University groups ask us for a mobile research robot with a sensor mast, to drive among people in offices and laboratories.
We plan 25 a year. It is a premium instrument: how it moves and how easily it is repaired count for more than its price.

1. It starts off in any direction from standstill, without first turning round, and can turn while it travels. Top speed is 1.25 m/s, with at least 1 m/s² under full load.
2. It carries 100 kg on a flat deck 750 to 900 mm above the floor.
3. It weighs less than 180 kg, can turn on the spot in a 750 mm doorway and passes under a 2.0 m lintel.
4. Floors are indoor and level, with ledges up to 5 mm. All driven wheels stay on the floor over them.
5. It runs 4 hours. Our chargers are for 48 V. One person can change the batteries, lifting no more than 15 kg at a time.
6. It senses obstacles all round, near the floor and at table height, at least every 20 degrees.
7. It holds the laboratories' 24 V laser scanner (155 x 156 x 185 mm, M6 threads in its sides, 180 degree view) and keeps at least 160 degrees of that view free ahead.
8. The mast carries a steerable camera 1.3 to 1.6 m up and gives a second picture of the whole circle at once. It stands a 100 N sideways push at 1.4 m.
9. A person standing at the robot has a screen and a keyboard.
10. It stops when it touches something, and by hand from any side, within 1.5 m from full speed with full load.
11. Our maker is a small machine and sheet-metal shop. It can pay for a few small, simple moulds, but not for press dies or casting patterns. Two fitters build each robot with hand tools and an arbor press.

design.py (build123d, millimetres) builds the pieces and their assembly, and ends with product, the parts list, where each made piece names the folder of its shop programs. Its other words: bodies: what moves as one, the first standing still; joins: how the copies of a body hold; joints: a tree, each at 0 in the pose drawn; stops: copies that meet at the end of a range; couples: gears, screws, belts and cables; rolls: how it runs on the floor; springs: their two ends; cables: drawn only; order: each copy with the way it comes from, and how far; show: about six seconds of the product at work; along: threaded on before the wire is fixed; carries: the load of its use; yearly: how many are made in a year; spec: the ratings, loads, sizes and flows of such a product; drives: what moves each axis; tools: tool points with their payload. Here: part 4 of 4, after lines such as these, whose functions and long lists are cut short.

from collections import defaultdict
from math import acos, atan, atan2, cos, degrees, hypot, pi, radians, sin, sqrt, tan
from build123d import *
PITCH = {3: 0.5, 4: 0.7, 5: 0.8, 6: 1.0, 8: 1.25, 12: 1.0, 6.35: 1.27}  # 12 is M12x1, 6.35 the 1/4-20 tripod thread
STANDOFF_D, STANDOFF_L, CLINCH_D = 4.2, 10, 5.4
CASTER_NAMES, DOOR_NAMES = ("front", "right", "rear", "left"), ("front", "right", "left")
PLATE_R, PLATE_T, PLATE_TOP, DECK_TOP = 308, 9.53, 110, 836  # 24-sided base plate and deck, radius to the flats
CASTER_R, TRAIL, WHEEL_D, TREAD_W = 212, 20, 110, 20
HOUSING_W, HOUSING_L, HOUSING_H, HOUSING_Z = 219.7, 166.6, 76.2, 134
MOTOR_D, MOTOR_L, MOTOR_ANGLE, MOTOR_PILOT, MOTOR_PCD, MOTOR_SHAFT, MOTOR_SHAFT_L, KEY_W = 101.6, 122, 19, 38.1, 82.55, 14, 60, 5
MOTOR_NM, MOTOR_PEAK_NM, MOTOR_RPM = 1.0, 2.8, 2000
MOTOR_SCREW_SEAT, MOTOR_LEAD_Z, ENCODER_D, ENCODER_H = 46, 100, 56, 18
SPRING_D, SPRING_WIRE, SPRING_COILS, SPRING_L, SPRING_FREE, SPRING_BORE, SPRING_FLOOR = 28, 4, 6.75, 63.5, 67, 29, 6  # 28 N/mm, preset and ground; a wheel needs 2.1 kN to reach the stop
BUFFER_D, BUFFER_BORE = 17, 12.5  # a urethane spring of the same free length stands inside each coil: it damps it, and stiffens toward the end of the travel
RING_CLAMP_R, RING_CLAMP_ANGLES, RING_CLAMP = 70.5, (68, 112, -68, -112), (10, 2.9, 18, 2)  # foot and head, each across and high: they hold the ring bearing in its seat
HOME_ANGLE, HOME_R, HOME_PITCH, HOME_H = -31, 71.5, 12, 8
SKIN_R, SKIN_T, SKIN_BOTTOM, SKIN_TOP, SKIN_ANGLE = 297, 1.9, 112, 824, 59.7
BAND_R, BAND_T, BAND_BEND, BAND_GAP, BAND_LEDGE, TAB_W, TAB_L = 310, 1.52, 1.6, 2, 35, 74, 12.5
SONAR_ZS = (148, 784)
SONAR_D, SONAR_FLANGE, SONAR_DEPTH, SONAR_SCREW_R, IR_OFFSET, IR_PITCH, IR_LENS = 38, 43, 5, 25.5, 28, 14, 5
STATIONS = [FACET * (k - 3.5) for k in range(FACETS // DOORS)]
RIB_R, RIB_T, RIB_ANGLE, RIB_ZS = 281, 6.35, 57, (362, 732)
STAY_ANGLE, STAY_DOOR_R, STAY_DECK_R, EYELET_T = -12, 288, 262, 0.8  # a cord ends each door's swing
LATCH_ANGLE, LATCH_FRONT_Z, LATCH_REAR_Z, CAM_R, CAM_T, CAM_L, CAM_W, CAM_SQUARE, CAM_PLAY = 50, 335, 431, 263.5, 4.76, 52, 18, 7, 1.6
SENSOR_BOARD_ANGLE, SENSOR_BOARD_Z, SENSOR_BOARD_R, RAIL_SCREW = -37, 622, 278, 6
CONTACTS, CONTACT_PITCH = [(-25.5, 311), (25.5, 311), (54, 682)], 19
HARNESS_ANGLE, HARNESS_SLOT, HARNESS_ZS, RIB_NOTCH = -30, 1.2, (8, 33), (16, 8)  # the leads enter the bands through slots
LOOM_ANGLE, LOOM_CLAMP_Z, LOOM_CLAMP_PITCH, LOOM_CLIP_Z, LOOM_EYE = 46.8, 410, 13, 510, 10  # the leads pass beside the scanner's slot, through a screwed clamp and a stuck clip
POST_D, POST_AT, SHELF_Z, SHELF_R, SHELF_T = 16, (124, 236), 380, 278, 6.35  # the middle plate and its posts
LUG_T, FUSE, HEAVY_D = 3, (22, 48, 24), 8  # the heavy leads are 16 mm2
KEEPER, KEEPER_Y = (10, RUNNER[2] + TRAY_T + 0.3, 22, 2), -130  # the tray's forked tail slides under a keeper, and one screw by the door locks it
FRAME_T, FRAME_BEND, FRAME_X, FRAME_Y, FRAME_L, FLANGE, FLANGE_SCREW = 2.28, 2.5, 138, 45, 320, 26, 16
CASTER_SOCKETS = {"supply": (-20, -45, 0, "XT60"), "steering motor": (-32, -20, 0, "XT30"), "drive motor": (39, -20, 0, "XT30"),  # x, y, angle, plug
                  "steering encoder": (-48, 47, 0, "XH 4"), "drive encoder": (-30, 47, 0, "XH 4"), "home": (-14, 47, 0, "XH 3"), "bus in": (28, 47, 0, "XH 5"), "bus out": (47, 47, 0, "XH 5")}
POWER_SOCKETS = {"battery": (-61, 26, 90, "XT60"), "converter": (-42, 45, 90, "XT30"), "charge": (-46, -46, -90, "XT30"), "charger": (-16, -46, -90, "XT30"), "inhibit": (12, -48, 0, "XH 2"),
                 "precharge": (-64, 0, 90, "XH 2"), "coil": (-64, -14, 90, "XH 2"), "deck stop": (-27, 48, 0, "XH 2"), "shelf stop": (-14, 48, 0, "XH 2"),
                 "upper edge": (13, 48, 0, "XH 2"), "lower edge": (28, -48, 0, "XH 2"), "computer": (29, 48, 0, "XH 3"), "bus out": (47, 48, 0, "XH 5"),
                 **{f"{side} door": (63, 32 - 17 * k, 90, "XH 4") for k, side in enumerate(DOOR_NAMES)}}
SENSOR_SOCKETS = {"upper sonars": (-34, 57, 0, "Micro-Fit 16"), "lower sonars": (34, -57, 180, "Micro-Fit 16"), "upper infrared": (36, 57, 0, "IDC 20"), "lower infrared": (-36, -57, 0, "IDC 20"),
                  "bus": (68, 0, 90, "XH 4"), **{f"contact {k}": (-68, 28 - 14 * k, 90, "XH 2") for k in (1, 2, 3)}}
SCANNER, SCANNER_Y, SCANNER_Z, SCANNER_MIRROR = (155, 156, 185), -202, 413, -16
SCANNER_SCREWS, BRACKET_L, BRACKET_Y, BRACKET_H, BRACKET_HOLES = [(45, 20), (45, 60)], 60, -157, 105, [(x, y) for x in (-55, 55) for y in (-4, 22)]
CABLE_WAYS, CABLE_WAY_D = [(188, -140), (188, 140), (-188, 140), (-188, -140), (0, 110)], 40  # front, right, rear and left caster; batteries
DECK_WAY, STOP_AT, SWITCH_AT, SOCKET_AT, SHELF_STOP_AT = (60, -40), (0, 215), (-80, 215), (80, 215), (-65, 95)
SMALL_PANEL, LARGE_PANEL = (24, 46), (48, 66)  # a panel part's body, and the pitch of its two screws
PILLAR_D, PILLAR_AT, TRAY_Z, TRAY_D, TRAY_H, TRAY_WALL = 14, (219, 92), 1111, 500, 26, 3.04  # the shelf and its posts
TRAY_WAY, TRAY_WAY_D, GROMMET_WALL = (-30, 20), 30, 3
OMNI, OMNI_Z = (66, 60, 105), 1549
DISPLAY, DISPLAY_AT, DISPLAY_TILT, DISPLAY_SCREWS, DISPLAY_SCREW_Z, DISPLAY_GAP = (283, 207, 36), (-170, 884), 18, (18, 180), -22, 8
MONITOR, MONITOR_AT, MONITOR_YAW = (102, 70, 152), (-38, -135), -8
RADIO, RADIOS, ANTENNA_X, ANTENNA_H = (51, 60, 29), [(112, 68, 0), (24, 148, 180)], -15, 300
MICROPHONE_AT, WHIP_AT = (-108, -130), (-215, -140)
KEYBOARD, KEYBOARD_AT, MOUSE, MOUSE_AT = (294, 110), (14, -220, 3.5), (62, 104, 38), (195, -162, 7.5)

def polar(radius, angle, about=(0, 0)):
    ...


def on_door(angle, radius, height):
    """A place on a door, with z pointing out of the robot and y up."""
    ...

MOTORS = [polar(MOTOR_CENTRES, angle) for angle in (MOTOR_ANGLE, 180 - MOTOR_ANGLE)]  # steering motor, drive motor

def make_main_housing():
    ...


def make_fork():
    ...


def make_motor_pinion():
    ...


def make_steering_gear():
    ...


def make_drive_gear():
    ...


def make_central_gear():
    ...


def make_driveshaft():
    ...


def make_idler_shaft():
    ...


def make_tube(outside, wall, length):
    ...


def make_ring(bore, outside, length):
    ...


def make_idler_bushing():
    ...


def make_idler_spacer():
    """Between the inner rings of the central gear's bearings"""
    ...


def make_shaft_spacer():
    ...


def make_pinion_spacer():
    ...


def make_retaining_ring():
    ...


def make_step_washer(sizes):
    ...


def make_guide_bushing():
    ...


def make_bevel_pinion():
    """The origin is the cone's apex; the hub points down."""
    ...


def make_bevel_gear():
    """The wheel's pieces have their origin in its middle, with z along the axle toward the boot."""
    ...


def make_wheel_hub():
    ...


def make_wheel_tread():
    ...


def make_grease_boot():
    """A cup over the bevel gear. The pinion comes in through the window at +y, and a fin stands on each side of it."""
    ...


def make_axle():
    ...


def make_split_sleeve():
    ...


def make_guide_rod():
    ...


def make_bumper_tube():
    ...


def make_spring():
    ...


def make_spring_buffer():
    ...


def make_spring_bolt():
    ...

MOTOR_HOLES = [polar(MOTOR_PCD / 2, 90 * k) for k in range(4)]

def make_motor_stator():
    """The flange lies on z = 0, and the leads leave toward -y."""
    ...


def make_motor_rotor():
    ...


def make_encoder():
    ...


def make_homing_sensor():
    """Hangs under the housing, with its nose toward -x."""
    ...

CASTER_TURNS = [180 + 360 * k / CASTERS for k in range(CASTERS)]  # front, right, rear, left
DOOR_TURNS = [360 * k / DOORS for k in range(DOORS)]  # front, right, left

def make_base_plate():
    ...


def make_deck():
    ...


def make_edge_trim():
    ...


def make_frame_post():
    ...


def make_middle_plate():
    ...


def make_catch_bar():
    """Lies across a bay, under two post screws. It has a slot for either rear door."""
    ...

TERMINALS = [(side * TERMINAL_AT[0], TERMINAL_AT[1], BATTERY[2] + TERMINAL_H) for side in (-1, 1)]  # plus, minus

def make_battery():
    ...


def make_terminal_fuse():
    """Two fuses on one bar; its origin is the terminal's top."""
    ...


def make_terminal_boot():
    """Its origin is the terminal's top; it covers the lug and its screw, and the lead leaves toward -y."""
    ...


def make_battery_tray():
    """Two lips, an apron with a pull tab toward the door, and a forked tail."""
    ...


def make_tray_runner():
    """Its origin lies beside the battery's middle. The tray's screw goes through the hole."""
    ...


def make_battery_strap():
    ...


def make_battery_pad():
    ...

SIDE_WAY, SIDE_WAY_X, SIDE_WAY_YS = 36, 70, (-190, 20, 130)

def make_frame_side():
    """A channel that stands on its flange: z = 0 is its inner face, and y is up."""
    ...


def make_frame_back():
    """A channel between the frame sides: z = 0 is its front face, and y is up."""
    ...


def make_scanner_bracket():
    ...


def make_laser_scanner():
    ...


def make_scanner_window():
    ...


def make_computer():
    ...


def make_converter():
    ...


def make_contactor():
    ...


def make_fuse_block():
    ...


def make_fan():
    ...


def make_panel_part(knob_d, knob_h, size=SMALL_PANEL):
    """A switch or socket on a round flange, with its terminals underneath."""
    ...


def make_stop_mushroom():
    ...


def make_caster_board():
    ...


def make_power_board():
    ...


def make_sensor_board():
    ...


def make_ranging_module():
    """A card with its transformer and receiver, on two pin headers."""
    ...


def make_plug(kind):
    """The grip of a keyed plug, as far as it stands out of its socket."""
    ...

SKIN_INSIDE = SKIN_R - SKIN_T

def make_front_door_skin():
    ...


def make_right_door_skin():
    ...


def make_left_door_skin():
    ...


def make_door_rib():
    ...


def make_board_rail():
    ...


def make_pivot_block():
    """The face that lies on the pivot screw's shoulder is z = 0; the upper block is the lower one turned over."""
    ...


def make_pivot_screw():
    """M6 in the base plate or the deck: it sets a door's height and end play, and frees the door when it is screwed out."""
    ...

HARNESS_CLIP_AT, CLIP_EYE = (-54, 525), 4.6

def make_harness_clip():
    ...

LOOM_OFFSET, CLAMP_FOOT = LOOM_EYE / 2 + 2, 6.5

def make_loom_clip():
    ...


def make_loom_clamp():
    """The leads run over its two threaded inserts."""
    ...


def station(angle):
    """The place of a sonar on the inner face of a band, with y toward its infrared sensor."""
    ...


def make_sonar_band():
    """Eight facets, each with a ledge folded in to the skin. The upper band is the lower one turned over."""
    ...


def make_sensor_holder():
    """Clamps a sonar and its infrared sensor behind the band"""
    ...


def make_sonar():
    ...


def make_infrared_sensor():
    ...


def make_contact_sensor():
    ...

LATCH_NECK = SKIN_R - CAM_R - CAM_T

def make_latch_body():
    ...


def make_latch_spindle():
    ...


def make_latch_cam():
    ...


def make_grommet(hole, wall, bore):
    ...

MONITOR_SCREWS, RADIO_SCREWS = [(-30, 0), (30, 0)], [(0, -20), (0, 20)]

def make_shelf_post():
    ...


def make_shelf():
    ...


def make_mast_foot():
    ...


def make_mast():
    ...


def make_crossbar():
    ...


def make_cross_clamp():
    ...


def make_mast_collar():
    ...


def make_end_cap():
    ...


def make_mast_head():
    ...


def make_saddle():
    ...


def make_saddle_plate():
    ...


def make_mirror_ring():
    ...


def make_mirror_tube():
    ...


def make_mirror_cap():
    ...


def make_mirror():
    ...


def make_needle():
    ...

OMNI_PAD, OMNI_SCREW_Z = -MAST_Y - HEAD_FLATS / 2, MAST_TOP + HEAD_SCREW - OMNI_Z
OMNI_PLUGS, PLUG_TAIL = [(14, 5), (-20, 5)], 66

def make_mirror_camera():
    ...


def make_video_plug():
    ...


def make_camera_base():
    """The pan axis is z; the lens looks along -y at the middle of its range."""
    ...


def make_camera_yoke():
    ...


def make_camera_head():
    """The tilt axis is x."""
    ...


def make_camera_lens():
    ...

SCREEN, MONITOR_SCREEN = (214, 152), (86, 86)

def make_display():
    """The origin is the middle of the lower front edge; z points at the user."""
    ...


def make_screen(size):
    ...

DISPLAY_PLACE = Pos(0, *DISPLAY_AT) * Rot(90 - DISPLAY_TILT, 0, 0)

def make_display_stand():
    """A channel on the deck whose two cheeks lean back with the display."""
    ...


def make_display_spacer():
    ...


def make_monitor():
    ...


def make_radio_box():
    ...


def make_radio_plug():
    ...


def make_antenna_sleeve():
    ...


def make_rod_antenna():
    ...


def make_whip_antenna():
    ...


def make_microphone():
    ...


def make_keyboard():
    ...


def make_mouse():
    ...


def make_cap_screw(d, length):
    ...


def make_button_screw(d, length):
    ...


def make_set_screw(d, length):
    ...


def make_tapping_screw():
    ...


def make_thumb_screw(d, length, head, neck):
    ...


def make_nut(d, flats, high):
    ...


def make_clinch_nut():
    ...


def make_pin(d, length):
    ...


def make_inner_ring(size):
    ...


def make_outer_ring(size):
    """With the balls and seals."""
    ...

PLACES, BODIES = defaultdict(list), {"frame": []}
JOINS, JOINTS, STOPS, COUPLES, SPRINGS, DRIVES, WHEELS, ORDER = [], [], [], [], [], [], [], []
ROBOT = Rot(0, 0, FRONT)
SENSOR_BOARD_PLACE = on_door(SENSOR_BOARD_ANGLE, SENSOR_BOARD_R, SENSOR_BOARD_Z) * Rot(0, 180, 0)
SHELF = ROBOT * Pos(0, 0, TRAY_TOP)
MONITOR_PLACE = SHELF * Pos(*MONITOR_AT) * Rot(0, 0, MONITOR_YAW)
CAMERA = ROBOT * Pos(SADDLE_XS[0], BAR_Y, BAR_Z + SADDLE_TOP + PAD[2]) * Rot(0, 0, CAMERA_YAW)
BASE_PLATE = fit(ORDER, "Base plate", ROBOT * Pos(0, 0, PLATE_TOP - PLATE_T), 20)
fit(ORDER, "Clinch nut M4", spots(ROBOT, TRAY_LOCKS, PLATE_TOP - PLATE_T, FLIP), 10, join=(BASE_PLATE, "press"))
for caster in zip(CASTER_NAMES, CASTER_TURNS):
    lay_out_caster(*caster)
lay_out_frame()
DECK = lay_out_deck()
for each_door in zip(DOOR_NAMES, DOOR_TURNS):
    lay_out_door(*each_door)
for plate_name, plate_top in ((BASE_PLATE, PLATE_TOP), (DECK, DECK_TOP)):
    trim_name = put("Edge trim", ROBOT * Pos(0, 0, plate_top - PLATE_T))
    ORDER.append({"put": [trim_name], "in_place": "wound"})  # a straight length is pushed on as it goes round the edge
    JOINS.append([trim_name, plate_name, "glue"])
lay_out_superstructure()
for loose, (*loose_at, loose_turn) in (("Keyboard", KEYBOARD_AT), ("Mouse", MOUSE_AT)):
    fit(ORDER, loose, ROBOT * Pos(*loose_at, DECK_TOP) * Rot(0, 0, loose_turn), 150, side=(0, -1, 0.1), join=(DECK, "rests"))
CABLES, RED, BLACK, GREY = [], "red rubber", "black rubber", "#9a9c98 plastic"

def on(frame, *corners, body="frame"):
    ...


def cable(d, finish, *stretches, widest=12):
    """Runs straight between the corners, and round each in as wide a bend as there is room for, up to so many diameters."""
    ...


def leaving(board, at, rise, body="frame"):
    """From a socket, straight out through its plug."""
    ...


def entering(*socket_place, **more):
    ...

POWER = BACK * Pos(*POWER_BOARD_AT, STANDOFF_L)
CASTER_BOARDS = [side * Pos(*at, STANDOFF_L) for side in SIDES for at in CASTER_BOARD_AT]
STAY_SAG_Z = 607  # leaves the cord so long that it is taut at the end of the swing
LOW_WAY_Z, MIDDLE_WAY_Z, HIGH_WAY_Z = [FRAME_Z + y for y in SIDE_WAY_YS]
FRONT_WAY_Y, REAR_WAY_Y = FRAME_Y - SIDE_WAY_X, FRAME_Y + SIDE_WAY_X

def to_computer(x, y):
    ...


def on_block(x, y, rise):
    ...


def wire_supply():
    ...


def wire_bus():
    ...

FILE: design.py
def wire_caster(side, turn, board, opening):
    """The drive motor is the one next to the way through the middle plate. The leads hang free over the module's travel."""
    module, body = ROBOT * Rot(0, 0, turn) * Pos(0, CASTER_R), f"{side} module"
    rising = lambda k: on(ROBOT, *[(*polar(12, 72 * k + turn + 115, opening), z) for z in (332, 413)])
    for k, (job, at, angle) in enumerate(zip(("steering", "drive"), MOTORS, (MOTOR_ANGLE, -MOTOR_ANGLE))):
        case = module * Pos(*at, HOUSING_Z + HOUSING_H) * Rot(0, 0, angle)
        far = on(module, (-110, -100, 320)) if job == "steering" else on(module, (-150, -92, 310))
        cable(6, BLACK, on(case, (0, -4 - MOTOR_D / 2, MOTOR_LEAD_Z), (0, -105, MOTOR_LEAD_Z), body=body), far, rising(k), entering(board, CASTER_SOCKETS[f"{job} motor"], 59))
        cable(3.5, GREY, on(case, (0, -33, MOTOR_L + 9), (0, -85, MOTOR_L + 9), body=body), [(name, at + Vector(0, 0, 14)) for name, at in far], rising(k + 2), entering(board, CASTER_SOCKETS[f"{job} encoder"], 63))
    sensor = module * Rot(0, 0, HOME_ANGLE) * Pos(HOME_R, 0, HOUSING_Z - HOME_H / 2)
    cable(2.5, GREY, on(sensor, (0, -4 - HOME_PITCH / 2, 0), (0, -22, 0), body=body), on(module, (36, -75, 130), (36, -75, 300), body=body), on(module, (-110, -92, 312)), rising(4), entering(board, CASTER_SOCKETS["home"], 58))
    hand, lane = (1 if opening[0] > 0 else -1), REAR_WAY_Y + (-6 if opening[1] < 0 else 6)
    cable(8, BLACK, on_block(-6 - 14 * hand + lane - REAR_WAY_Y, -20, lane - FRAME_Y + FLANGE_SCREW), on(ROBOT, (122 * hand, lane, LOW_WAY_Z), (220 * hand, lane, LOW_WAY_Z - 20)), entering(board, CASTER_SOCKETS["supply"], 68))


def wire_door(side, turn):
    door, body = ROBOT * Rot(0, 0, turn), f"{side} door"
    board = door * SENSOR_BOARD_PLACE
    inside = lambda *corners, body=body: [(body, (door * on_door(*corner)).position) for corner in corners]
    along = lambda start, end, radius, z: [(start + (end - start) * k / 12, radius, z) for k in range(13)]
    socket = lambda name, rise=24: leaving(board, SENSOR_SOCKETS[name], rise, body=body)
    hugging, in_band = SKIN_INSIDE - 2.6, SKIN_R + 2.2

    clipped = [(HARNESS_CLIP_AT[0], SKIN_INSIDE - CLIP_EYE - 0.07, HARNESS_CLIP_AT[1] + rise) for rise in (-35, 30)]
    hand = {"front": -1, "right": 1, "left": 0}[side]
    across = on(ROBOT, (110 * hand, REAR_WAY_Y + 9, MIDDLE_WAY_Z + 6), (222 * hand, REAR_WAY_Y + 9, MIDDLE_WAY_Z + 6)) if hand else []
    cable(4, GREY, leaving(POWER, POWER_SOCKETS[f"{side} door"], 84), across, inside((-46, 237, 632), (-46, 237, 520), (-50, 252, 440), body="frame"), inside(*clipped, (-52, 259, 596)), socket("bus", 34)[::-1])
    stay_top, stay_foot = DECK_TOP - PLATE_T - EYELET_T / 2, RIB_ZS[1] + (RIB_T + EYELET_T) / 2
    cable(2, "stainless steel", inside((STAY_ANGLE + 1, STAY_DECK_R, stay_top), (STAY_ANGLE + 10, STAY_DECK_R, stay_top - 2), (STAY_ANGLE + 10, STAY_DECK_R, STAY_SAG_Z), body="frame"),
          inside((STAY_ANGLE - 4, 271, STAY_SAG_Z), (STAY_ANGLE - 4, 271, stay_foot + 14), (STAY_ANGLE - 3, STAY_DOOR_R, stay_foot + 14), (STAY_ANGLE - 1, STAY_DOOR_R, stay_foot)))

    def beside_slot(end, aside=0, inward=0):
        """Down through the clip and the clamp, behind the scanner's field."""
        radii = (SKIN_INSIDE - LOOM_OFFSET - inward, SKIN_INSIDE - CLAMP_FOOT - LOOM_EYE / 2 - inward)
        return [(end * LOOM_ANGLE + aside, radius, z + rise) for radius, z in zip(radii, (LOOM_CLIP_Z, LOOM_CLAMP_Z)) for rise in (16, -16)]

    def to_notch(end, lane, z):
        """From the clamp along the rib, and down through its notch."""
        return [(end * (LOOM_ANGLE - 3), hugging - 6, z), (lane + 2.6 * end, hugging, z), (lane, hugging, z), (lane, hugging, z - 14)]

    for band, z, up in zip(("lower", "upper"), SONAR_ZS, (-1, 1)):
        for angle in STATIONS:  # the loom's taps to each infrared sensor and each sonar
            place = door * Pos(0, 0, z) * Rot(0, 90 + 90 * up, 0) * station(angle)
            cable(1.2, BLACK, on(place, (11.5, IR_OFFSET, -2.5), (19, IR_OFFSET, -2.5), (19, 25, -9.9), (11, 2.8, -9.2), (5, 4, -9), (4, 5, -SONAR_DEPTH), body=body))
        first = (-LOOM_ANGLE, 258, SENSOR_BOARD_Z - 84) if band == "lower" else (HARNESS_ANGLE, 256, SENSOR_BOARD_Z + 80)
        for way_round, last, plug in ((-1, STATIONS[0], "infrared"), (1, STATIONS[-1], "sonars")):  # one loom from both plugs: each way round the band it has the sonars' screened leads and the infrared sensors' wires
            aside = 0.42 * way_round
            lane = HARNESS_ANGLE + aside
            to_rib = [*beside_slot(-1, aside), *to_notch(-1, lane, RIB_ZS[0] + 20 + 2.2 * way_round)] if band == "lower" else [(lane, hugging, SENSOR_BOARD_Z + 96)]
            approach = [(first[0] + aside, *first[1:]), *to_rib, (lane, hugging, z - 29 * up), (lane, in_band + 0.5, z - 15 * up), (lane, in_band + 0.5, z)]
            behind = along(lane + 3.5 * way_round, last - 2.5 * way_round, in_band, z)[::1 if way_round > 0 else 4]
            cable(4, GREY, socket(f"{band} {plug}", 30), inside(*approach, *behind, (last + 1.5 * way_round, BAND_R - BAND_T - SONAR_DEPTH - 2, z)), widest=100)

    (near, low), (far, _), (beside, high) = CONTACTS
    notch, top = -HARNESS_ANGLE, low + CONTACT_PITCH / 2 + 4.5
    down_to = lambda angle, lane: [(lane, hugging - 1, 352), (angle, hugging - 1, top + 12), (angle, hugging - 1, top)]
    cable(2, BLACK, socket("contact 1"), inside((-22, 262, high), *along(-14, beside - 0.9, hugging - 1, high)), widest=100)
    cable(2, BLACK, socket("contact 3"), inside((-25, 252, 540), (-44, 262, 532), *beside_slot(-1, inward=3.2), (1.2 - notch, hugging - 1, 386), *down_to(near, 1.2 - notch)))
    cable(2, BLACK, socket("contact 2"), inside(*along(-18, LOOM_ANGLE, hugging - 1, SENSOR_BOARD_Z), *beside_slot(1), *to_notch(1, notch, RIB_ZS[0] + 20), *down_to(far, notch)), widest=100)


def wire_superstructure():
    """Each lead carries a unit's signals and its 12 or 5 V, from the computer."""
    deck, keyboard, mouse = ROBOT * Pos(0, 0, DECK_TOP), *[ROBOT * Pos(x, y, DECK_TOP) * Rot(0, 0, turn) for x, y, turn in (KEYBOARD_AT, MOUSE_AT)]
    right_radio, rear_radio = [SHELF * Pos(x, y) * Rot(0, 0, turn) for x, y, turn in RADIOS]
    video, power = [ROBOT * Pos(*at, OMNI_Z - PLUG_TAIL) for at in OMNI_PLUGS]
    on_shelf = [
        (3.5, BLACK, on(video, (0, 0, 0), (0, 0, -22)) + on(ROBOT, (3, -10, 1420), (17, 0, 1330), (24, 5, 1270), (22, 5, 1200))),
        (3, BLACK, on(right_radio, (-RADIO[0] / 2, 0, 12), (-55, 0, 12)) + on(SHELF, (20, 40, 45))),
        (3, BLACK, on(rear_radio, (0, RADIO[1] / 2, 12), (0, 60, 12)) + on(SHELF, (-10, 60, 40))),
        (6, GREY, on(CAMERA, (-25, 100, 14), (-25, 135, 14)) + on(ROBOT, (-84, 50, 1324), (-52, 45, 1251))),
        (4, GREY, on(power, (0, 0, 0), (0, 0, -25)) + on(ROBOT, (-4, -14, 1405), (-22, 10, 1319), (-42, 12, 1245))),
        (2.5, BLACK, on(SHELF * Pos(*MICROPHONE_AT), (0, 7, 6), (0, 90, 3)) + on(SHELF, (-62, -2, 25))),
        (4, BLACK, on(MONITOR_PLACE, (-20, MONITOR[1] / 2, 30), (-20, 90, 36))),
        (4.5, GREY, on(CAMERA, (-5, 100, 14), (-5, 128, 14)) + on(ROBOT, (-85, 44, 1355), (-25, 40, 1300), (12, 40, 1250), (30, 40, 1195), (5, 35, 1150)))]
    spare = [(130, -25, 50), (190, -50, 5), (283, -42, 4), (287, 40, 4), (185, 62, 5), (135, 20, 45), (160, -45, 66), (215, -35, 12), (268, -22, 11), (262, 48, 11), (165, 45, 14), (150, -25, 24), (205, -18, 68), (190, 50, 52), (105, 15, 45)]
    on_deck = [
        (5.5, GREY, on(ROBOT * DISPLAY_PLACE, (100, 70, -DISPLAY[2]), (100, 70, -DISPLAY[2] - 35)) + on(deck, *spare)),
        (4, GREY, on(keyboard, (-110, KEYBOARD[1] / 2, 14), (-110, 85, 18)) + on(deck, (-105, -50, 26), (-60, -60, 6), (-15, -110, 7), (25, -85, 22))),
        (3, GREY, on(deck * Pos(*WHIP_AT), (22, 29.7, 2), (45, 62, 2)) + on(deck, (-190, 10, 14), (-100, 0, 2), (10, -30, 2))),
        (3, GREY, on(mouse, (0, MOUSE[1] / 2, 8), (0, 85, 6)) + on(deck, (135, -55, 2)))]
    for k, (d, finish, run) in enumerate(on_shelf + on_deck):
        slot = polar(12.5, 30 * k + 60, DECK_WAY)
        if k < len(on_shelf):
            run = run + on(SHELF * Pos(*polar(8, 45 * k - 20, TRAY_WAY)), (0, 0, 34), (0, 0, -70))
        cable(d, finish, run, on(deck, (*slot, 70 if k < len(on_shelf) else 40), (*slot, -45)), to_computer(100 - 14 * k, -62), widest=9)


wire_supply()
wire_bus()
for caster in zip(CASTER_NAMES, CASTER_TURNS, CASTER_BOARDS, CABLE_WAYS):
    wire_caster(*caster)
for each_door in zip(DOOR_NAMES, DOOR_TURNS):
    wire_door(*each_door)
wire_superstructure()


def copies(piece, shape):
    return [place * shape for place in PLACES[piece]]


if __name__ == "__main__":
    assembly = Compound(children=[
        *copies("Main housing", make_main_housing()),  # Main housing
        *copies("Fork", make_fork()),  # Fork
        *copies("Motor pinion", make_motor_pinion()),  # Motor pinion
        *copies("Steering gear", make_steering_gear()),  # Steering gear
        *copies("Drive gear", make_drive_gear()),  # Drive gear
        *copies("Central gear", make_central_gear()),  # Central gear
        *copies("Driveshaft", make_driveshaft()),  # Driveshaft
        *copies("Idler shaft", make_idler_shaft()),  # Idler shaft
        *copies("Idler bushing", make_idler_bushing()),  # Idler bushing
        *copies("Idler spacer", make_idler_spacer()),  # Idler spacer
        *copies("Shaft spacer", make_shaft_spacer()),  # Shaft spacer
        *copies("Pinion spacer", make_pinion_spacer()),  # Pinion spacer
        *copies("Wheel hub", make_wheel_hub()),  # Wheel hub
        *copies("Wheel tread", make_wheel_tread()),  # Wheel tread
        *copies("Grease boot", make_grease_boot()),  # Grease boot
        *copies("Axle", make_axle()),  # Axle
        *copies("Split sleeve", make_split_sleeve()),  # Split sleeve
        *copies("Guide rod", make_guide_rod()),  # Guide rod
        *copies("Guide bushing", make_guide_bushing()),  # Guide bushing
        *copies("Bumper tube", make_bumper_tube()),  # Bumper tube
        *copies("Suspension spring", make_spring()),  # Suspension spring
        *copies("Spring bolt", make_spring_bolt()),  # Spring bolt
        *copies("Spring buffer", make_spring_buffer()),  # Spring buffer
        *copies("Retaining ring", make_retaining_ring()),  # Retaining ring
        *copies("Bearing clamp", make_step_washer(RING_CLAMP)),  # Bearing clamp
        *copies("Tray keeper", make_step_washer(KEEPER)),  # Tray keeper
        *copies("Base plate", make_base_plate()),  # Base plate
        *copies("Deck", make_deck()),  # Deck
        *copies("Frame post", make_frame_post()),  # Frame post
        *copies("Middle plate", make_middle_plate()),  # Middle plate
        *copies("Catch bar", make_catch_bar()),  # Catch bar
        *copies("Battery tray", make_battery_tray()),  # Battery tray
        *copies("Battery strap", make_battery_strap()),  # Battery strap
        *copies("Frame side", make_frame_side()),  # Frame side
        *copies("Frame back", make_frame_back()),  # Frame back
        *copies("Scanner bracket", make_scanner_bracket()),  # Scanner bracket
        *copies("Caster board", make_caster_board()),  # Caster board
        *copies("Power board", make_power_board()),  # Power board
        *copies("Sensor board", make_sensor_board()),  # Sensor board
        *copies("Front door skin", make_front_door_skin()),  # Front door skin
        *copies("Right door skin", make_right_door_skin()),  # Right door skin
        *copies("Left door skin", make_left_door_skin()),  # Left door skin
        *copies("Door rib", make_door_rib()),  # Door rib
        *copies("Board rail", make_board_rail()),  # Board rail
        *copies("Pivot block", make_pivot_block()),  # Pivot block
        *copies("Pivot screw, thread lock", make_pivot_screw()),  # Pivot screw, thread lock
        *copies("Sonar band", make_sonar_band()),  # Sonar band
        *copies("Sensor holder", make_sensor_holder()),  # Sensor holder
        *copies("Latch cam", make_latch_cam()),  # Latch cam
        *copies("Shelf post", make_shelf_post()),  # Shelf post
        *copies("Shelf", make_shelf()),  # Shelf
        *copies("Mast foot", make_mast_foot()),  # Mast foot
        *copies("Mast", make_mast()),  # Mast
        *copies("Crossbar", make_crossbar()),  # Crossbar
        *copies("Cross clamp", make_cross_clamp()),  # Cross clamp
        *copies("Mast collar", make_mast_collar()),  # Mast collar
        *copies("Bright end cap", make_end_cap()),  # Bright end cap
        *copies("Black end cap", make_end_cap()),  # Black end cap
        *copies("Mast head", make_mast_head()),  # Mast head
        *copies("Saddle", make_saddle()),  # Saddle
        *copies("Saddle plate", make_saddle_plate()),  # Saddle plate
        *copies("Mirror ring", make_mirror_ring()),  # Mirror ring
        *copies("Mirror tube", make_mirror_tube()),  # Mirror tube
        *copies("Mirror cap", make_mirror_cap()),  # Mirror cap
        *copies("Mirror", make_mirror()),  # Mirror
        *copies("Mirror needle", make_needle()),  # Mirror needle
        *copies("Display stand", make_display_stand()),  # Display stand
        *copies("Display spacer", make_display_spacer()),  # Display spacer
        *copies("Motor stator", make_motor_stator()),  # Motor stator
        *copies("Motor rotor", make_motor_rotor()),  # Motor rotor
        *copies("Motor encoder", make_encoder()),  # Motor encoder
        *copies("Bevel pinion", make_bevel_pinion()),  # Bevel pinion
        *copies("Bevel gear", make_bevel_gear()),  # Bevel gear
        *copies("Bearing 6919 inner ring", make_inner_ring("6919")),  # Bearing 6919 inner ring
        *copies("Bearing 6919 outer ring", make_outer_ring("6919")),  # Bearing 6919 outer ring
        *copies("Homing sensor", make_homing_sensor()),  # Homing sensor
        *copies("Pinion washer", make_tube(12, 3.85, 1)),  # Pinion washer
        *copies("Battery", make_battery()),  # Battery
        *copies("Battery fuse", make_terminal_fuse()),  # Battery fuse
        *copies("Terminal lug", make_ring(6.4, 13, LUG_T)),  # Terminal lug
        *copies("Terminal boot", make_terminal_boot()),  # Terminal boot
        *copies("Stay eyelet", make_ring(4.3, 9, EYELET_T)),  # Stay eyelet
        *copies("Harness clip", make_harness_clip()),  # Harness clip
        *copies("Loom clip", make_loom_clip()),  # Loom clip
        *copies("Loom clamp", make_loom_clamp()),  # Loom clamp
        *copies("Plate grommet", make_grommet(CABLE_WAY_D, SHELF_T, CABLE_WAY_D - 2 * GROMMET_WALL)),  # Plate grommet
        *copies("Frame grommet", make_grommet(SIDE_WAY, FRAME_T, SIDE_WAY - 2 * GROMMET_WALL)),  # Frame grommet
        *copies("Laser scanner", make_laser_scanner()),  # Laser scanner
        *copies("Scanner window", make_scanner_window()),  # Scanner window
        *copies("Computer", make_computer()),  # Computer
        *copies("Converter", make_converter()),  # Converter
        *copies("Contactor", make_contactor()),  # Contactor
        *copies("Fuse block", make_fuse_block()),  # Fuse block
        *copies("Fan", make_fan()),  # Fan
        *copies("Stop button", make_panel_part(22, 10)),  # Stop button
        *copies("Stop button mushroom", make_stop_mushroom()),  # Stop button mushroom
        *copies("Main switch", make_panel_part(46, 22, LARGE_PANEL)),  # Main switch
        *copies("Charging socket", make_panel_part(28, 5)),  # Charging socket
        *copies("Edge trim", make_edge_trim()),  # Edge trim
        *copies("Sonar", make_sonar()),  # Sonar
        *copies("Ranging module", make_ranging_module()),  # Ranging module
        *copies("Infrared sensor", make_infrared_sensor()),  # Infrared sensor
        *copies("Contact sensor", make_contact_sensor()),  # Contact sensor
        *copies("Latch body", make_latch_body()),  # Latch body
        *copies("Latch spindle", make_latch_spindle()),  # Latch spindle
        *copies("Deck grommet", make_grommet(CABLE_WAY_D, PLATE_T, CABLE_WAY_D - 2 * GROMMET_WALL)),  # Deck grommet
        *copies("Shelf grommet", make_grommet(TRAY_WAY_D, TRAY_WALL, TRAY_WAY_D - 2 * GROMMET_WALL)),  # Shelf grommet
        *copies("Battery pad", make_battery_pad()),  # Battery pad
        *copies("Tray runner", make_tray_runner()),  # Tray runner
        *copies("Plug XT60", make_plug("XT60")),  # Plug XT60
        *copies("Plug XT30", make_plug("XT30")),  # Plug XT30
        *copies("Plug IDC 20", make_plug("IDC 20")),  # Plug IDC 20
        *copies("Plug XH 2", make_plug("XH 2")),  # Plug XH 2
        *copies("Plug XH 3", make_plug("XH 3")),  # Plug XH 3
        *copies("Plug XH 4", make_plug("XH 4")),  # Plug XH 4
        *copies("Plug XH 5", make_plug("XH 5")),  # Plug XH 5
        *copies("Plug Micro-Fit 16", make_plug("Micro-Fit 16")),  # Plug Micro-Fit 16
        *copies("Mirror camera", make_mirror_camera()),  # Mirror camera
        *copies("Video plug", make_video_plug()),  # Video plug
        *copies("Power plug", make_video_plug()),  # Power plug
        *copies("Camera base", make_camera_base()),  # Camera base
        *copies("Camera yoke", make_camera_yoke()),  # Camera yoke
        *copies("Camera head", make_camera_head()),  # Camera head
        *copies("Camera lens", make_camera_lens()),  # Camera lens
        *copies("Display", make_display()),  # Display
        *copies("Display screen", make_screen(SCREEN)),  # Display screen
        *copies("Monitor", make_monitor()),  # Monitor
        *copies("Monitor screen", make_screen(MONITOR_SCREEN)),  # Monitor screen
        *copies("Radio box", make_radio_box()),  # Radio box
        *copies("Radio plug", make_radio_plug()),  # Radio plug
        *copies("Antenna sleeve", make_antenna_sleeve()),  # Antenna sleeve
        *copies("Rod antenna", make_rod_antenna()),  # Rod antenna
        *copies("Whip antenna", make_whip_antenna()),  # Whip antenna
        *copies("Microphone", make_microphone()),  # Microphone
        *copies("Keyboard", make_keyboard()),  # Keyboard
        *copies("Mouse", make_mouse()),  # Mouse
        *copies("Tripod screw", make_button_screw(6.35, 15.9)),  # Tripod screw
        *copies("Camera thumb screw", make_thumb_screw(6.35, 32, 24, 3)),  # Camera thumb screw
        *copies("Thumb screw M4x10", make_thumb_screw(4, 10, 16, 5)),  # Thumb screw M4x10
        *copies("Bearing 6000 inner ring", make_inner_ring("6000")),  # Bearing 6000 inner ring
        *copies("Bearing 6000 outer ring", make_outer_ring("6000")),  # Bearing 6000 outer ring
        *copies("Bearing 6900 inner ring", make_inner_ring("6900")),  # Bearing 6900 inner ring
        *copies("Bearing 6900 outer ring", make_outer_ring("6900")),  # Bearing 6900 outer ring
        *copies("Bearing 6801 inner ring", make_inner_ring("6801")),  # Bearing 6801 inner ring
        *copies("Bearing 6801 outer ring", make_outer_ring("6801")),  # Bearing 6801 outer ring
        *copies("Cap screw M5x16, thread lock", make_cap_screw(5, 16)),  # Cap screw M5x16, thread lock
        *copies("Cap screw M5x25", make_cap_screw(5, 25)),  # Cap screw M5x25
        *copies("Cap screw M5x40, thread lock", make_cap_screw(5, 40)),  # Cap screw M5x40, thread lock
        *copies("Button screw M3x8", make_button_screw(3, 8)),  # Button screw M3x8
        *copies("Button screw M3x16", make_button_screw(3, 16)),  # Button screw M3x16
        *copies("Button screw M4x10", make_button_screw(4, 10)),  # Button screw M4x10
        *copies("Button screw M4x12", make_button_screw(4, 12)),  # Button screw M4x12
        *copies("Button screw M4x16", make_button_screw(4, 16)),  # Button screw M4x16
        *copies("Button screw M4x20", make_button_screw(4, 20)),  # Button screw M4x20
        *copies("Button screw M4x30", make_button_screw(4, 30)),  # Button screw M4x30
        *copies("Button screw M5x10", make_button_screw(5, 10)),  # Button screw M5x10
        *copies("Button screw M6x12", make_button_screw(6, 12)),  # Button screw M6x12
        *copies("Button screw M6x20", make_button_screw(6, 20)),  # Button screw M6x20
        *copies("Set screw M4x4, thread lock", make_set_screw(4, 4)),  # Set screw M4x4, thread lock
        *copies("Set screw M4x8, thread lock", make_set_screw(4, 8)),  # Set screw M4x8, thread lock
        *copies("Set screw M5x6", make_set_screw(5, 6)),  # Set screw M5x6
        *copies("Skin screw, thread lock", make_button_screw(3, 8)),  # Skin screw, thread lock
        *copies("Rod screw, thread lock", make_cap_screw(6, 12)),  # Rod screw, thread lock
        *copies("Clamp screw, thread lock", make_button_screw(4, 16)),  # Clamp screw, thread lock
        *copies("Keeper screw, thread lock", make_button_screw(4, 20)),  # Keeper screw, thread lock
        *copies("Pinion screw, thread lock", make_button_screw(4, 10)),  # Pinion screw, thread lock
        *copies("Tapping screw", make_tapping_screw()),  # Tapping screw
        *copies("Lock nut M8", make_nut(8, 13, 9.2)),  # Lock nut M8
        *copies("Lock nut M4", make_nut(4, 7, 5)),  # Lock nut M4
        *copies("Lock nut M3", make_nut(3, 5.5, 4)),  # Lock nut M3
        *copies("Clinch stud M4x10", make_pin(4, 10)),  # Clinch stud M4x10
        *copies("Latch nut", make_nut(12, 18, 6)),  # Latch nut
        *copies("Clinch nut M4", make_clinch_nut()),  # Clinch nut M4
        *copies("Standoff M3x10", make_tube(STANDOFF_D, 0.6, STANDOFF_L)),  # Standoff M3x10
        *copies("Door stop pin", make_pin(5, 16)),  # Door stop pin
        *copies("Homing magnet", make_pin(6, 3)),  # Homing magnet
    ])


def made(folder, material, finish, **more):
    return {"folder": folder, "material": material, "finish": finish, **more}


def bought(name, finish, grams, material, **more):
    return {"bought": name, "finish": finish, "grams": grams, "material": material, **more}


def thread(d, start, end, male=False):
    return {"male": male, "d": d, "pitch": PITCH[d], "from": list(start), "to": list(end)}


MOTOR = f"brushed DC servo motor 48 V 200 W {MOTOR_NM} N m {MOTOR_RPM} rpm with suppression capacitors and incremental encoder"
LIDAR, STOP, LATCH = "laser scanner 180 degrees 24 V 20 W", "latching emergency stop button, 1 NC, 60 V 3 A", "quarter-turn wing latch with detent, M12x1"
OMNI_CAMERA, PAN_TILT = "colour CCD camera 12 V 4 W with lens and plugs", "pan-tilt camera 12 V 11 W with servo motors and encoders"
LCD, SMALL_LCD, RADIO_LINK = "LCD display 10.4 in 12 V 12 W", "small monitor 12 V 5 W", "radio receiver 12 V 1 W with rod antenna"

product = {
    "name": "Holonomic mobile research robot with four powered casters and a sensor mast",
    "yearly": 25,
    "pieces": {
        "Main housing": made("main_housing", "aluminium 6061-T6", "aluminium"),
        "Fork": made("fork", "aluminium 6061-T6", "#b08a4a anodised aluminium"),
        "Motor pinion": made("motor_pinion", "alloy steel 42CrMo4", "steel"),
        "Steering gear": made("steering_gear", "alloy steel 42CrMo4", "steel"),
        "Drive gear": made("drive_gear", "alloy steel 42CrMo4", "steel"),
        "Central gear": made("central_gear", "alloy steel 42CrMo4", "steel"),
        "Driveshaft": made("driveshaft", "alloy steel 42CrMo4", "steel"),
        "Idler shaft": made("idler_shaft", "alloy steel 42CrMo4", "steel"),
        "Idler bushing": made("idler_bushing", "phosphor bronze", "bronze"),
        "Idler spacer": made("idler_spacer", "stainless steel 303", "steel"),
        "Shaft spacer": made("shaft_spacer", "stainless steel 303", "steel"),
        "Pinion spacer": made("pinion_spacer", "stainless steel 303", "steel"),
        "Wheel hub": made("wheel_hub", "PA6-GF30", "#a88448 plastic"),
        "Wheel tread": made("wheel_tread", "TPU", "#33352f plastic"),
        "Grease boot": made("grease_boot", "rubber NBR", "black rubber"),
        "Axle": made("axle", "stainless steel 303", "stainless steel"),
        "Split sleeve": made("split_sleeve", "phosphor bronze", "bronze"),
        "Guide rod": made("guide_rod", "hardened shaft steel", "steel"),
        "Guide bushing": made("guide_bushing", "phosphor bronze", "bronze"),
        "Bumper tube": made("bumper_tube", "TPU", "#c9a23a plastic"),
        "Suspension spring": made("suspension_spring", "spring steel", "steel"),
        "Spring bolt": made("spring_bolt", "stainless steel 303", "stainless steel"),
        "Retaining ring": made("retaining_ring", "aluminium 5052-H32", "aluminium"),
        "Bearing clamp": made("bearing_clamp", "stainless steel 303", "stainless steel"),
        "Tray keeper": made("tray_keeper", "stainless steel 303", "stainless steel"),
        "Base plate": made("base_plate", "aluminium 6061-T6", "black anodised"),
        "Deck": made("deck", "aluminium 6061-T6", "black anodised"),
        "Frame post": made("frame_post", "aluminium 6061-T6", "aluminium"),
        "Middle plate": made("middle_plate", "aluminium 6061-T6", "aluminium"),
        "Catch bar": made("catch_bar", "aluminium 6061-T6", "aluminium"),
        "Battery tray": made("battery_tray", "aluminium 5052-H32", "aluminium"),
        "Battery strap": made("battery_strap", "aluminium 5052-H32", "aluminium"),
        "Frame side": made("frame_side", "aluminium 5052-H32", "aluminium"),
        "Frame back": made("frame_back", "aluminium 5052-H32", "aluminium"),
        "Scanner bracket": made("scanner_bracket", "aluminium 5052-H32", "aluminium"),
        "Caster board": made("caster_board", "FR4", "green plastic"),
        "Power board": made("power_board", "FR4", "green plastic"),
        "Sensor board": made("sensor_board", "FR4", "green plastic"),
        "Front door skin": made("front_door_skin", "aluminium 5052-H32", "black paint"),
        "Right door skin": made("right_door_skin", "aluminium 5052-H32", "black paint"),
        "Left door skin": made("left_door_skin", "aluminium 5052-H32", "black paint"),
        "Door rib": made("door_rib", "aluminium 6061-T6", "aluminium"),
        "Board rail": made("board_rail", "aluminium 6061-T6", "aluminium"),
        "Pivot block": made("pivot_block", "brass C260", "brass"),
        "Pivot screw, thread lock": made("pivot_screw", "alloy steel 42CrMo4", "blackened steel"),
        "Sonar band": made("sonar_band", "aluminium 5052-H32", "black anodised"),
        "Sensor holder": made("sensor_holder", "ABS", "black plastic"),
        "Latch cam": made("latch_cam", "aluminium 6061-T6", "aluminium"),
        "Shelf post": made("shelf_post", "aluminium 6061-T6", "black anodised"),
        "Shelf": made("shelf", "aluminium 5052-H32", "polished aluminium"),
        "Mast foot": made("mast_foot", "aluminium 6061-T6", "black anodised"),
        "Mast": made("mast", "stainless steel 304", "stainless steel"),
        "Crossbar": made("crossbar", "stainless steel 304", "stainless steel"),
        "Cross clamp": made("cross_clamp", "aluminium 6061-T6", "black anodised"),
        "Mast collar": made("mast_collar", "aluminium 6061-T6", "black anodised"),
        "Bright end cap": made("end_cap", "aluminium 6061-T6", "aluminium"),
        "Black end cap": made("end_cap", "aluminium 6061-T6", "black anodised"),
        "Mast head": made("mast_head", "aluminium 6061-T6", "black anodised"),
        "Saddle": made("saddle", "aluminium 6061-T6", "black anodised"),
        "Saddle plate": made("saddle_plate", "aluminium 6061-T6", "aluminium"),
        "Mirror ring": made("mirror_ring", "aluminium 6061-T6", "black anodised"),
        "Mirror tube": made("mirror_tube", "acrylic", "clear"),
        "Mirror cap": made("mirror_cap", "aluminium 6061-T6", "black anodised"),
        "Mirror": made("mirror", "aluminium 6061-T6", "polished aluminium"),
        "Mirror needle": made("mirror_needle", "stainless steel 304", "stainless steel"),
        "Display stand": made("display_stand", "aluminium 5052-H32", "black paint"),
        "Display spacer": made("display_spacer", "aluminium 6061-T6", "aluminium"),
        "Motor stator": bought(MOTOR, "black paint", 2450, "steel", threads=[thread(5, (*at, 0), (*at, 12)) for at in MOTOR_HOLES]),
        "Motor rotor": bought(MOTOR, "steel", 1250, "steel"),
        "Motor encoder": bought(MOTOR, "black plastic", 45, "PC"),
        "Bevel pinion": bought("stock bevel pinion, module 1.5, 15 teeth, hardened, D-bore 8", "steel", 37, "alloy steel 42CrMo4"),
        "Bevel gear": bought("stock bevel gear, module 1.5, 45 teeth, hardened, rebored 26 M7, flatted and grooved by its maker", "steel", 258, "alloy steel 42CrMo4"),
        "Bearing 6919 inner ring": bought("ball bearing 6919-2RS C3, 95 x 130 x 18", "steel", 200, "bearing steel 100Cr6"),
        "Bearing 6919 outer ring": bought("ball bearing 6919-2RS C3, 95 x 130 x 18", "steel", 410, "bearing steel 100Cr6"),
        "Homing sensor": bought("Hall home switch 5 V", "black plastic", 5, "PBT-GF30"),
        "Pinion washer": bought("large washer ISO 7093 M4", "zinc steel", 1, "mild steel S235"),
        "Battery": bought("sealed lead-acid battery 12 V 33 Ah", "dark grey plastic", 10500, "ABS", threads=[thread(6, (x, y, z), (x, y, z - 12)) for x, y, z in TERMINALS]),
        "Battery fuse": bought("twin battery terminal fuse 70 V, 125 A and 30 A, on an M6 stud, with cap", "red plastic", 90, "PA6", threads=[thread(6, (0, 0, 0), (0, 0, -9), male=True)]),
        "Terminal lug": bought("ring lug M6 for 16 mm2", "copper", 2.7, "copper"),
        "Terminal boot": bought("insulating boot for a 16 mm battery terminal", "black rubber", 3, "rubber EPDM"),
        "Stay eyelet": bought("crimped eyelet M4 for 2 mm steel cord", "stainless steel", 0.3, "stainless steel 304"),
        "Harness clip": bought("self-adhesive cable clip for 4 mm", "black plastic", 1, "PA6"),
        "Loom clip": bought("self-adhesive cable clip for 10 mm", "black plastic", 2, "PA6"),
        "Loom clamp": bought("cable clamp for 10 mm, with two M3 inserts", "black plastic", 2, "PA6", threads=[thread(3, (0, side * LOOM_CLAMP_PITCH / 2, 0), (0, side * LOOM_CLAMP_PITCH / 2, -CLAMP_FOOT)) for side in (-1, 1)]),
        "Plate grommet": bought("rubber grommet 40 x 34 for 6.4 mm plate", "black rubber", 6, "rubber EPDM"),
        "Frame grommet": bought("rubber grommet 36 x 30", "black rubber", 3, "rubber EPDM"),

        "Laser scanner": bought(LIDAR, "#1f78b4 paint", 4350, "aluminium A380", threads=[thread(6, (side * SCANNER[0] / 2, y, z), (side * (SCANNER[0] / 2 - 12), y, z)) for side in (-1, 1) for y, z in SCANNER_SCREWS]),
        "Scanner window": bought(LIDAR, "black plastic", 150, "PC"),
        "Computer": bought("industrial box PC 24 V 70 W with RS-485 and frame grabber", "grey paint", 5500, "steel DC01"),
        "Converter": bought("DC-DC converter 48 V to 24, 12 and 5 V, 250 W", "aluminium", 750, "aluminium 5052-H32"),
        "Contactor": bought("DC contactor 80 V 125 A with studs, coil 48 V 8 W", "black plastic", 430, "PBT-GF30"),
        "Fuse block": bought("covered blade fuse block 80 V with two 125 A buses and a negative bus; fuses 4 x 30 A, 15 A and 2 A", "black plastic", 260, "PBT-GF30"),
        "Fan": bought("fan 80 mm 24 V 2 W", "black plastic", 85, "PBT-GF30"),
        "Stop button": bought(STOP, "yellow plastic", 45, "PA6"),
        "Stop button mushroom": bought(STOP, "red plastic", 10, "PA6"),
        "Main switch": bought("rotary battery main switch 80 V 125 A, with studs", "black plastic", 230, "PA6"),
        "Charging socket": bought("shrouded charging socket 60 V 10 A: plus, minus and inhibit", "black plastic", 40, "PA6"),
        "Edge trim": bought("pressure-sensitive bumper edge for 9.5 mm plate, with 8k2 end resistor and flat lead, made to length", "black rubber", 175, "rubber EPDM"),
        "Sonar": bought("electrostatic ultrasonic transducer 50 kHz, 38 mm (600 series)", "#b98d55 paint", 12, "stainless steel 304"),
        "Ranging module": bought("sonar ranging module 5 V, 0.1 A and 2 A in its burst (6500 series), on pin headers", "green plastic", 19, "FR4"),
        "Infrared sensor": bought("infrared proximity sensor 5 V", "#4a4550 plastic", 2, "PC"),
        "Contact sensor": bought("piezo contact sensor", "black plastic", 5, "PBT-GF30", threads=[thread(3, (0, side * CONTACT_PITCH / 2, 0), (0, side * CONTACT_PITCH / 2, -8)) for side in (-1, 1)]),
        "Latch body": bought(LATCH, "black paint", 9, "zinc", threads=[thread(12, (0, 0, 0), (0, 0, -20), male=True)]),
        "Latch spindle": bought(LATCH, "chrome", 22, "zinc", threads=[thread(5, (0, 0, 0.3 - LATCH_NECK - CAM_T), (0, 0, 12 - LATCH_NECK - CAM_T))]),
        "Deck grommet": bought("rubber grommet 40 x 34", "black rubber", 8, "rubber EPDM"),
        "Shelf grommet": bought("rubber grommet 30 x 24", "black rubber", 3, "rubber EPDM"),
        "Battery pad": bought("self-adhesive foam strip 25 x 5, cut to length", "black rubber", 3, "foam"),
        "Spring buffer": bought(f"urethane spring tube {BUFFER_D} x {BUFFER_BORE}, 70 Shore A, cut to a free length of {SPRING_FREE} mm, 8 N/mm", "#c9a23a plastic", 8, "TPU"),
        "Tray runner": bought("self-adhesive nylon wear strip 20 x 6.35, cut to length and drilled", "white plastic", 31, "PA6"),
        "Plug XT60": bought("keyed XT60 plug, 30 A", "yellow plastic", 4, "PA6"),
        "Plug XT30": bought("keyed XT30 plug, 15 A", "yellow plastic", 2, "PA6"),
        "Plug IDC 20": bought("keyed IDC plug, 20 poles", "grey plastic", 2, "PA6"),
        "Plug XH 2": bought("keyed JST XH plug, 2 poles", "white plastic", 0.3, "PA6"),
        "Plug XH 3": bought("keyed JST XH plug, 3 poles", "white plastic", 0.4, "PA6"),
        "Plug XH 4": bought("keyed JST XH plug, 4 poles", "white plastic", 0.5, "PA6"),
        "Plug XH 5": bought("keyed JST XH plug, 5 poles", "white plastic", 0.6, "PA6"),
        "Plug Micro-Fit 16": bought("keyed Micro-Fit plug, 16 poles, 600 V", "black plastic", 2, "PA6"),
        "Mirror camera": bought(OMNI_CAMERA, "#3b444b paint", 450, "aluminium A380", threads=[thread(6.35, (0, -OMNI_PAD, OMNI_SCREW_Z), (0, 10 - OMNI_PAD, OMNI_SCREW_Z))]),
        "Video plug": bought(OMNI_CAMERA, "#d9a441 plastic", 12, "PVC"),
        "Power plug": bought(OMNI_CAMERA, "chrome", 12, "brass C360"),
        "Camera base": bought(PAN_TILT, "#1d2023 plastic", 650, "ABS", threads=[thread(6.35, (0, 0, 0), (0, 0, 9))]),
        "Camera yoke": bought(PAN_TILT, "#33393d plastic", 150, "ABS"),
        "Camera head": bought(PAN_TILT, "#6f777c plastic", 370, "ABS"),
        "Camera lens": bought(PAN_TILT, "#10122a plastic", 30, "glass"),
        "Display": bought(LCD, "#d4d6da plastic", 1500, "ABS", threads=[thread(4, (side * DISPLAY[0] / 2, y, z), (side * (DISPLAY[0] / 2 - 12), y, z)) for side in (-1, 1) for y, z in [(y, DISPLAY_SCREW_Z) for y in DISPLAY_SCREWS]]),
        "Display screen": bought(LCD, "#1c2428 plastic", 160, "glass"),
        "Monitor": bought(SMALL_LCD, "#b9bab8 plastic", 620, "ABS", threads=[thread(4, (*at, 0), (*at, 9)) for at in MONITOR_SCREWS]),
        "Monitor screen": bought(SMALL_LCD, "#666d70 plastic", 35, "glass"),
        "Radio box": bought(RADIO_LINK, "#a9acae paint", 120, "aluminium 5052-H32", threads=[thread(4, (*at, 0), (*at, 9)) for at in RADIO_SCREWS]),
        "Radio plug": bought(RADIO_LINK, "chrome", 8, "brass C360"),
        "Antenna sleeve": bought(RADIO_LINK, "black plastic", 8, "PVC"),
        "Rod antenna": bought(RADIO_LINK, "chrome", 18, "brass C260"),
        "Whip antenna": bought("wireless LAN antenna on a round foot", "black plastic", 130, "ABS", threads=[thread(6, (0, 0, 0), (0, 0, 13))]),
        "Microphone": bought("gooseneck microphone", "#c4c0b4 plastic", 30, "ABS", threads=[thread(4, (0, 0, 0), (0, 0, 9))]),
        "Keyboard": bought("compact keyboard 5 V", "#dcdad6 plastic", 540, "ABS"),
        "Mouse": bought("mouse 5 V", "#efe8d2 plastic", 90, "ABS"),
        "Tripod screw": bought("button head screw 1/4-20 x 5/8 in, with a locking patch", "zinc steel", 5, "bolt steel 23MnB4", threads=[thread(6.35, (0, 0, 0), (0, 0, -15.9), male=True)]),
        "Camera thumb screw": bought("knurled camera screw 1/4-20 x 32", "blackened steel", 30, "free-cutting steel 11SMnPb30", threads=[thread(6.35, (0, 0, -16), (0, 0, -32), male=True)]),
        "Thumb screw M4x10": bought("knurled thumb screw DIN 464 M4x10", "blackened steel", 8, "free-cutting steel 11SMnPb30", threads=[thread(4, (0, 0, 0), (0, 0, -10), male=True)]),
        "Bearing 6000 inner ring": {"bought": "BEARING 6000"},
        "Bearing 6000 outer ring": {"bought": "BEARING 6000"},
        "Bearing 6900 inner ring": {"bought": "BEARING 6900"},
        "Bearing 6900 outer ring": {"bought": "BEARING 6900"},
        "Bearing 6801 inner ring": {"bought": "BEARING 6801"},
        "Bearing 6801 outer ring": {"bought": "BEARING 6801"},
        "Cap screw M5x16, thread lock": {"bought": "ISO4762 M5x16"},
        "Cap screw M5x25": {"bought": "ISO4762 M5x25"},
        "Cap screw M5x40, thread lock": {"bought": "ISO4762 M5x40"},
        "Button screw M3x8": {"bought": "ISO7380 M3x8"},
        "Button screw M3x16": {"bought": "ISO7380 M3x16"},
        "Button screw M4x10": {"bought": "ISO7380 M4x10"},
        "Button screw M4x12": {"bought": "ISO7380 M4x12"},
        "Button screw M4x16": {"bought": "ISO7380 M4x16"},
        "Button screw M4x20": {"bought": "ISO7380 M4x20"},
        "Button screw M4x30": {"bought": "ISO7380 M4x30"},
        "Button screw M5x10": {"bought": "ISO7380 M5x10"},
        "Button screw M6x12": {"bought": "ISO7380 M6x12"},
        "Button screw M6x20": {"bought": "ISO7380 M6x20"},
        "Set screw M4x4, thread lock": {"bought": "ISO4026 M4x4"},
        "Set screw M4x8, thread lock": {"bought": "ISO4026 M4x8"},
        "Set screw M5x6": {"bought": "ISO4026 M5x6"},
        "Skin screw, thread lock": {"bought": "ISO7380 M3x8", "finish": "blackened steel"},
        "Rod screw, thread lock": {"bought": "ISO4762 M6x12"},
        "Clamp screw, thread lock": {"bought": "ISO7380 M4x16"},
        "Keeper screw, thread lock": {"bought": "ISO7380 M4x20"},
        "Pinion screw, thread lock": {"bought": "ISO7380 M4x10"},
        "Tapping screw": {"bought": "TAPPING 2.2x6.5", "finish": "blackened steel"},
        "Lock nut M8": {"bought": "ISO7040 M8"},
        "Lock nut M4": {"bought": "ISO10511 M4"},
        "Lock nut M3": {"bought": "ISO10511 M3"},
        "Clinch stud M4x10": {"bought": "STUD M4x10"},
        "Latch nut": {"bought": "ISO4035 M12x1"},
        "Clinch nut M4": {"bought": "CLINCH M4"},
        "Standoff M3x10": {"bought": "STANDOFF M3x10"},
        "Door stop pin": {"bought": "ISO2338 5x16"},
        "Homing magnet": {"bought": "MAGNET 6x3"},
    },
    "bodies": BODIES,
    "joins": JOINS,
    "joints": JOINTS,
    "stops": STOPS,
    "couples": COUPLES,
    "springs": SPRINGS,
    "drives": DRIVES,
    "rolls": {"along": [1, 0, 0], "wheels": WHEELS},
    # Rails: 48 V from four 12 V 33 Ah batteries in series, through a 125 A terminal fuse and the 125 A main switch, in bolted 16 mm2 leads.
    #   48 V drives, 24 A at rated torque and top speed, 112 A at most: through the 125 A contactor and the fuse block's four 30 A fuses to the caster boards (2 x 4 mm2, XT60).
    #     The power board precharges their capacitors through 100 ohm, closes the contactor at 90 %, and reads the rail to find a welded contact.
    #   48 V electronics, 7 A: through the fuse block's 15 A fuse to the power board (2 x 2.5 mm2, XT60).
    #   48 V auxiliary, 0.6 A and 1.8 A at most, behind a 2 A time-lag fuse: the watchdog, the three sensor boards, and the caster boards' controllers, encoders and home switches, which a stop leaves running.
    #   48 V RUN, from the auxiliary rail through both stop buttons in series and the watchdog's switch: the contactor's coil, and on each caster board the gate drivers and the brake relay.
    #   24 V 4 A (computer, scanner, fan), 12 V 3 A (cameras, displays, radios) and 5 V 1 A (keyboard, mouse): from the converter, behind a 10 A fuse; the computer hands on the 12 and 5 V.
    #   Charger, 58.8 V 5 A: through blocking diodes, a 10 A fuse and the 30 A terminal fuse, on the battery's side of the main switch. Its plug's third pole holds RUN off.
    # Each motor, 5 A rated and 14 A peak: a bridge of its caster board (2 x 1.5 mm2, XT30). Each encoder and home switch: that board's 5 V inputs (JST XH).
    # Each door: its sensor board, 5 V 0.8 A from a 1 A converter; a ranging module for each band, switched to one sonar at a time; 16 infrared and 3 contact sensors.
    # Both bumper edges: the power board's two supervised inputs. All boards share one RS-485 bus to the computer.
    # A stop button, a bumper edge, the watchdog or the main switch drops RUN: the contactor opens, the bridges lose their gate supply, and the relays put 10 ohm across every motor.
    "cables": CABLES,
    "order": ORDER,
    "tools": [{"on": DECK, "at": [0, 0, DECK_TOP], "payload_kg": 100}],
    "carries": [{"on": [DECK], "newtons": 1000}],
    "spec": {"grams": 162000, "volts": 48, "watts": 260, "run_hours": 4, "size": [630, 630, 1765]},
    "show": [
        {"move": {"roll": -500, "camera pan": -50}, "seconds": 1.5},
        {"move": {**{f"{side} steering": 180 for side in CASTER_NAMES}, "camera pan": 60, "camera tilt": -15}, "seconds": 1.5},
        {"move": {**{f"{side} steering": 360 for side in CASTER_NAMES}, "camera pan": 0, "camera tilt": 15}, "seconds": 1.5},
        {"move": {"roll": 0, "camera tilt": 0}, "seconds": 1.5},
    ],
}
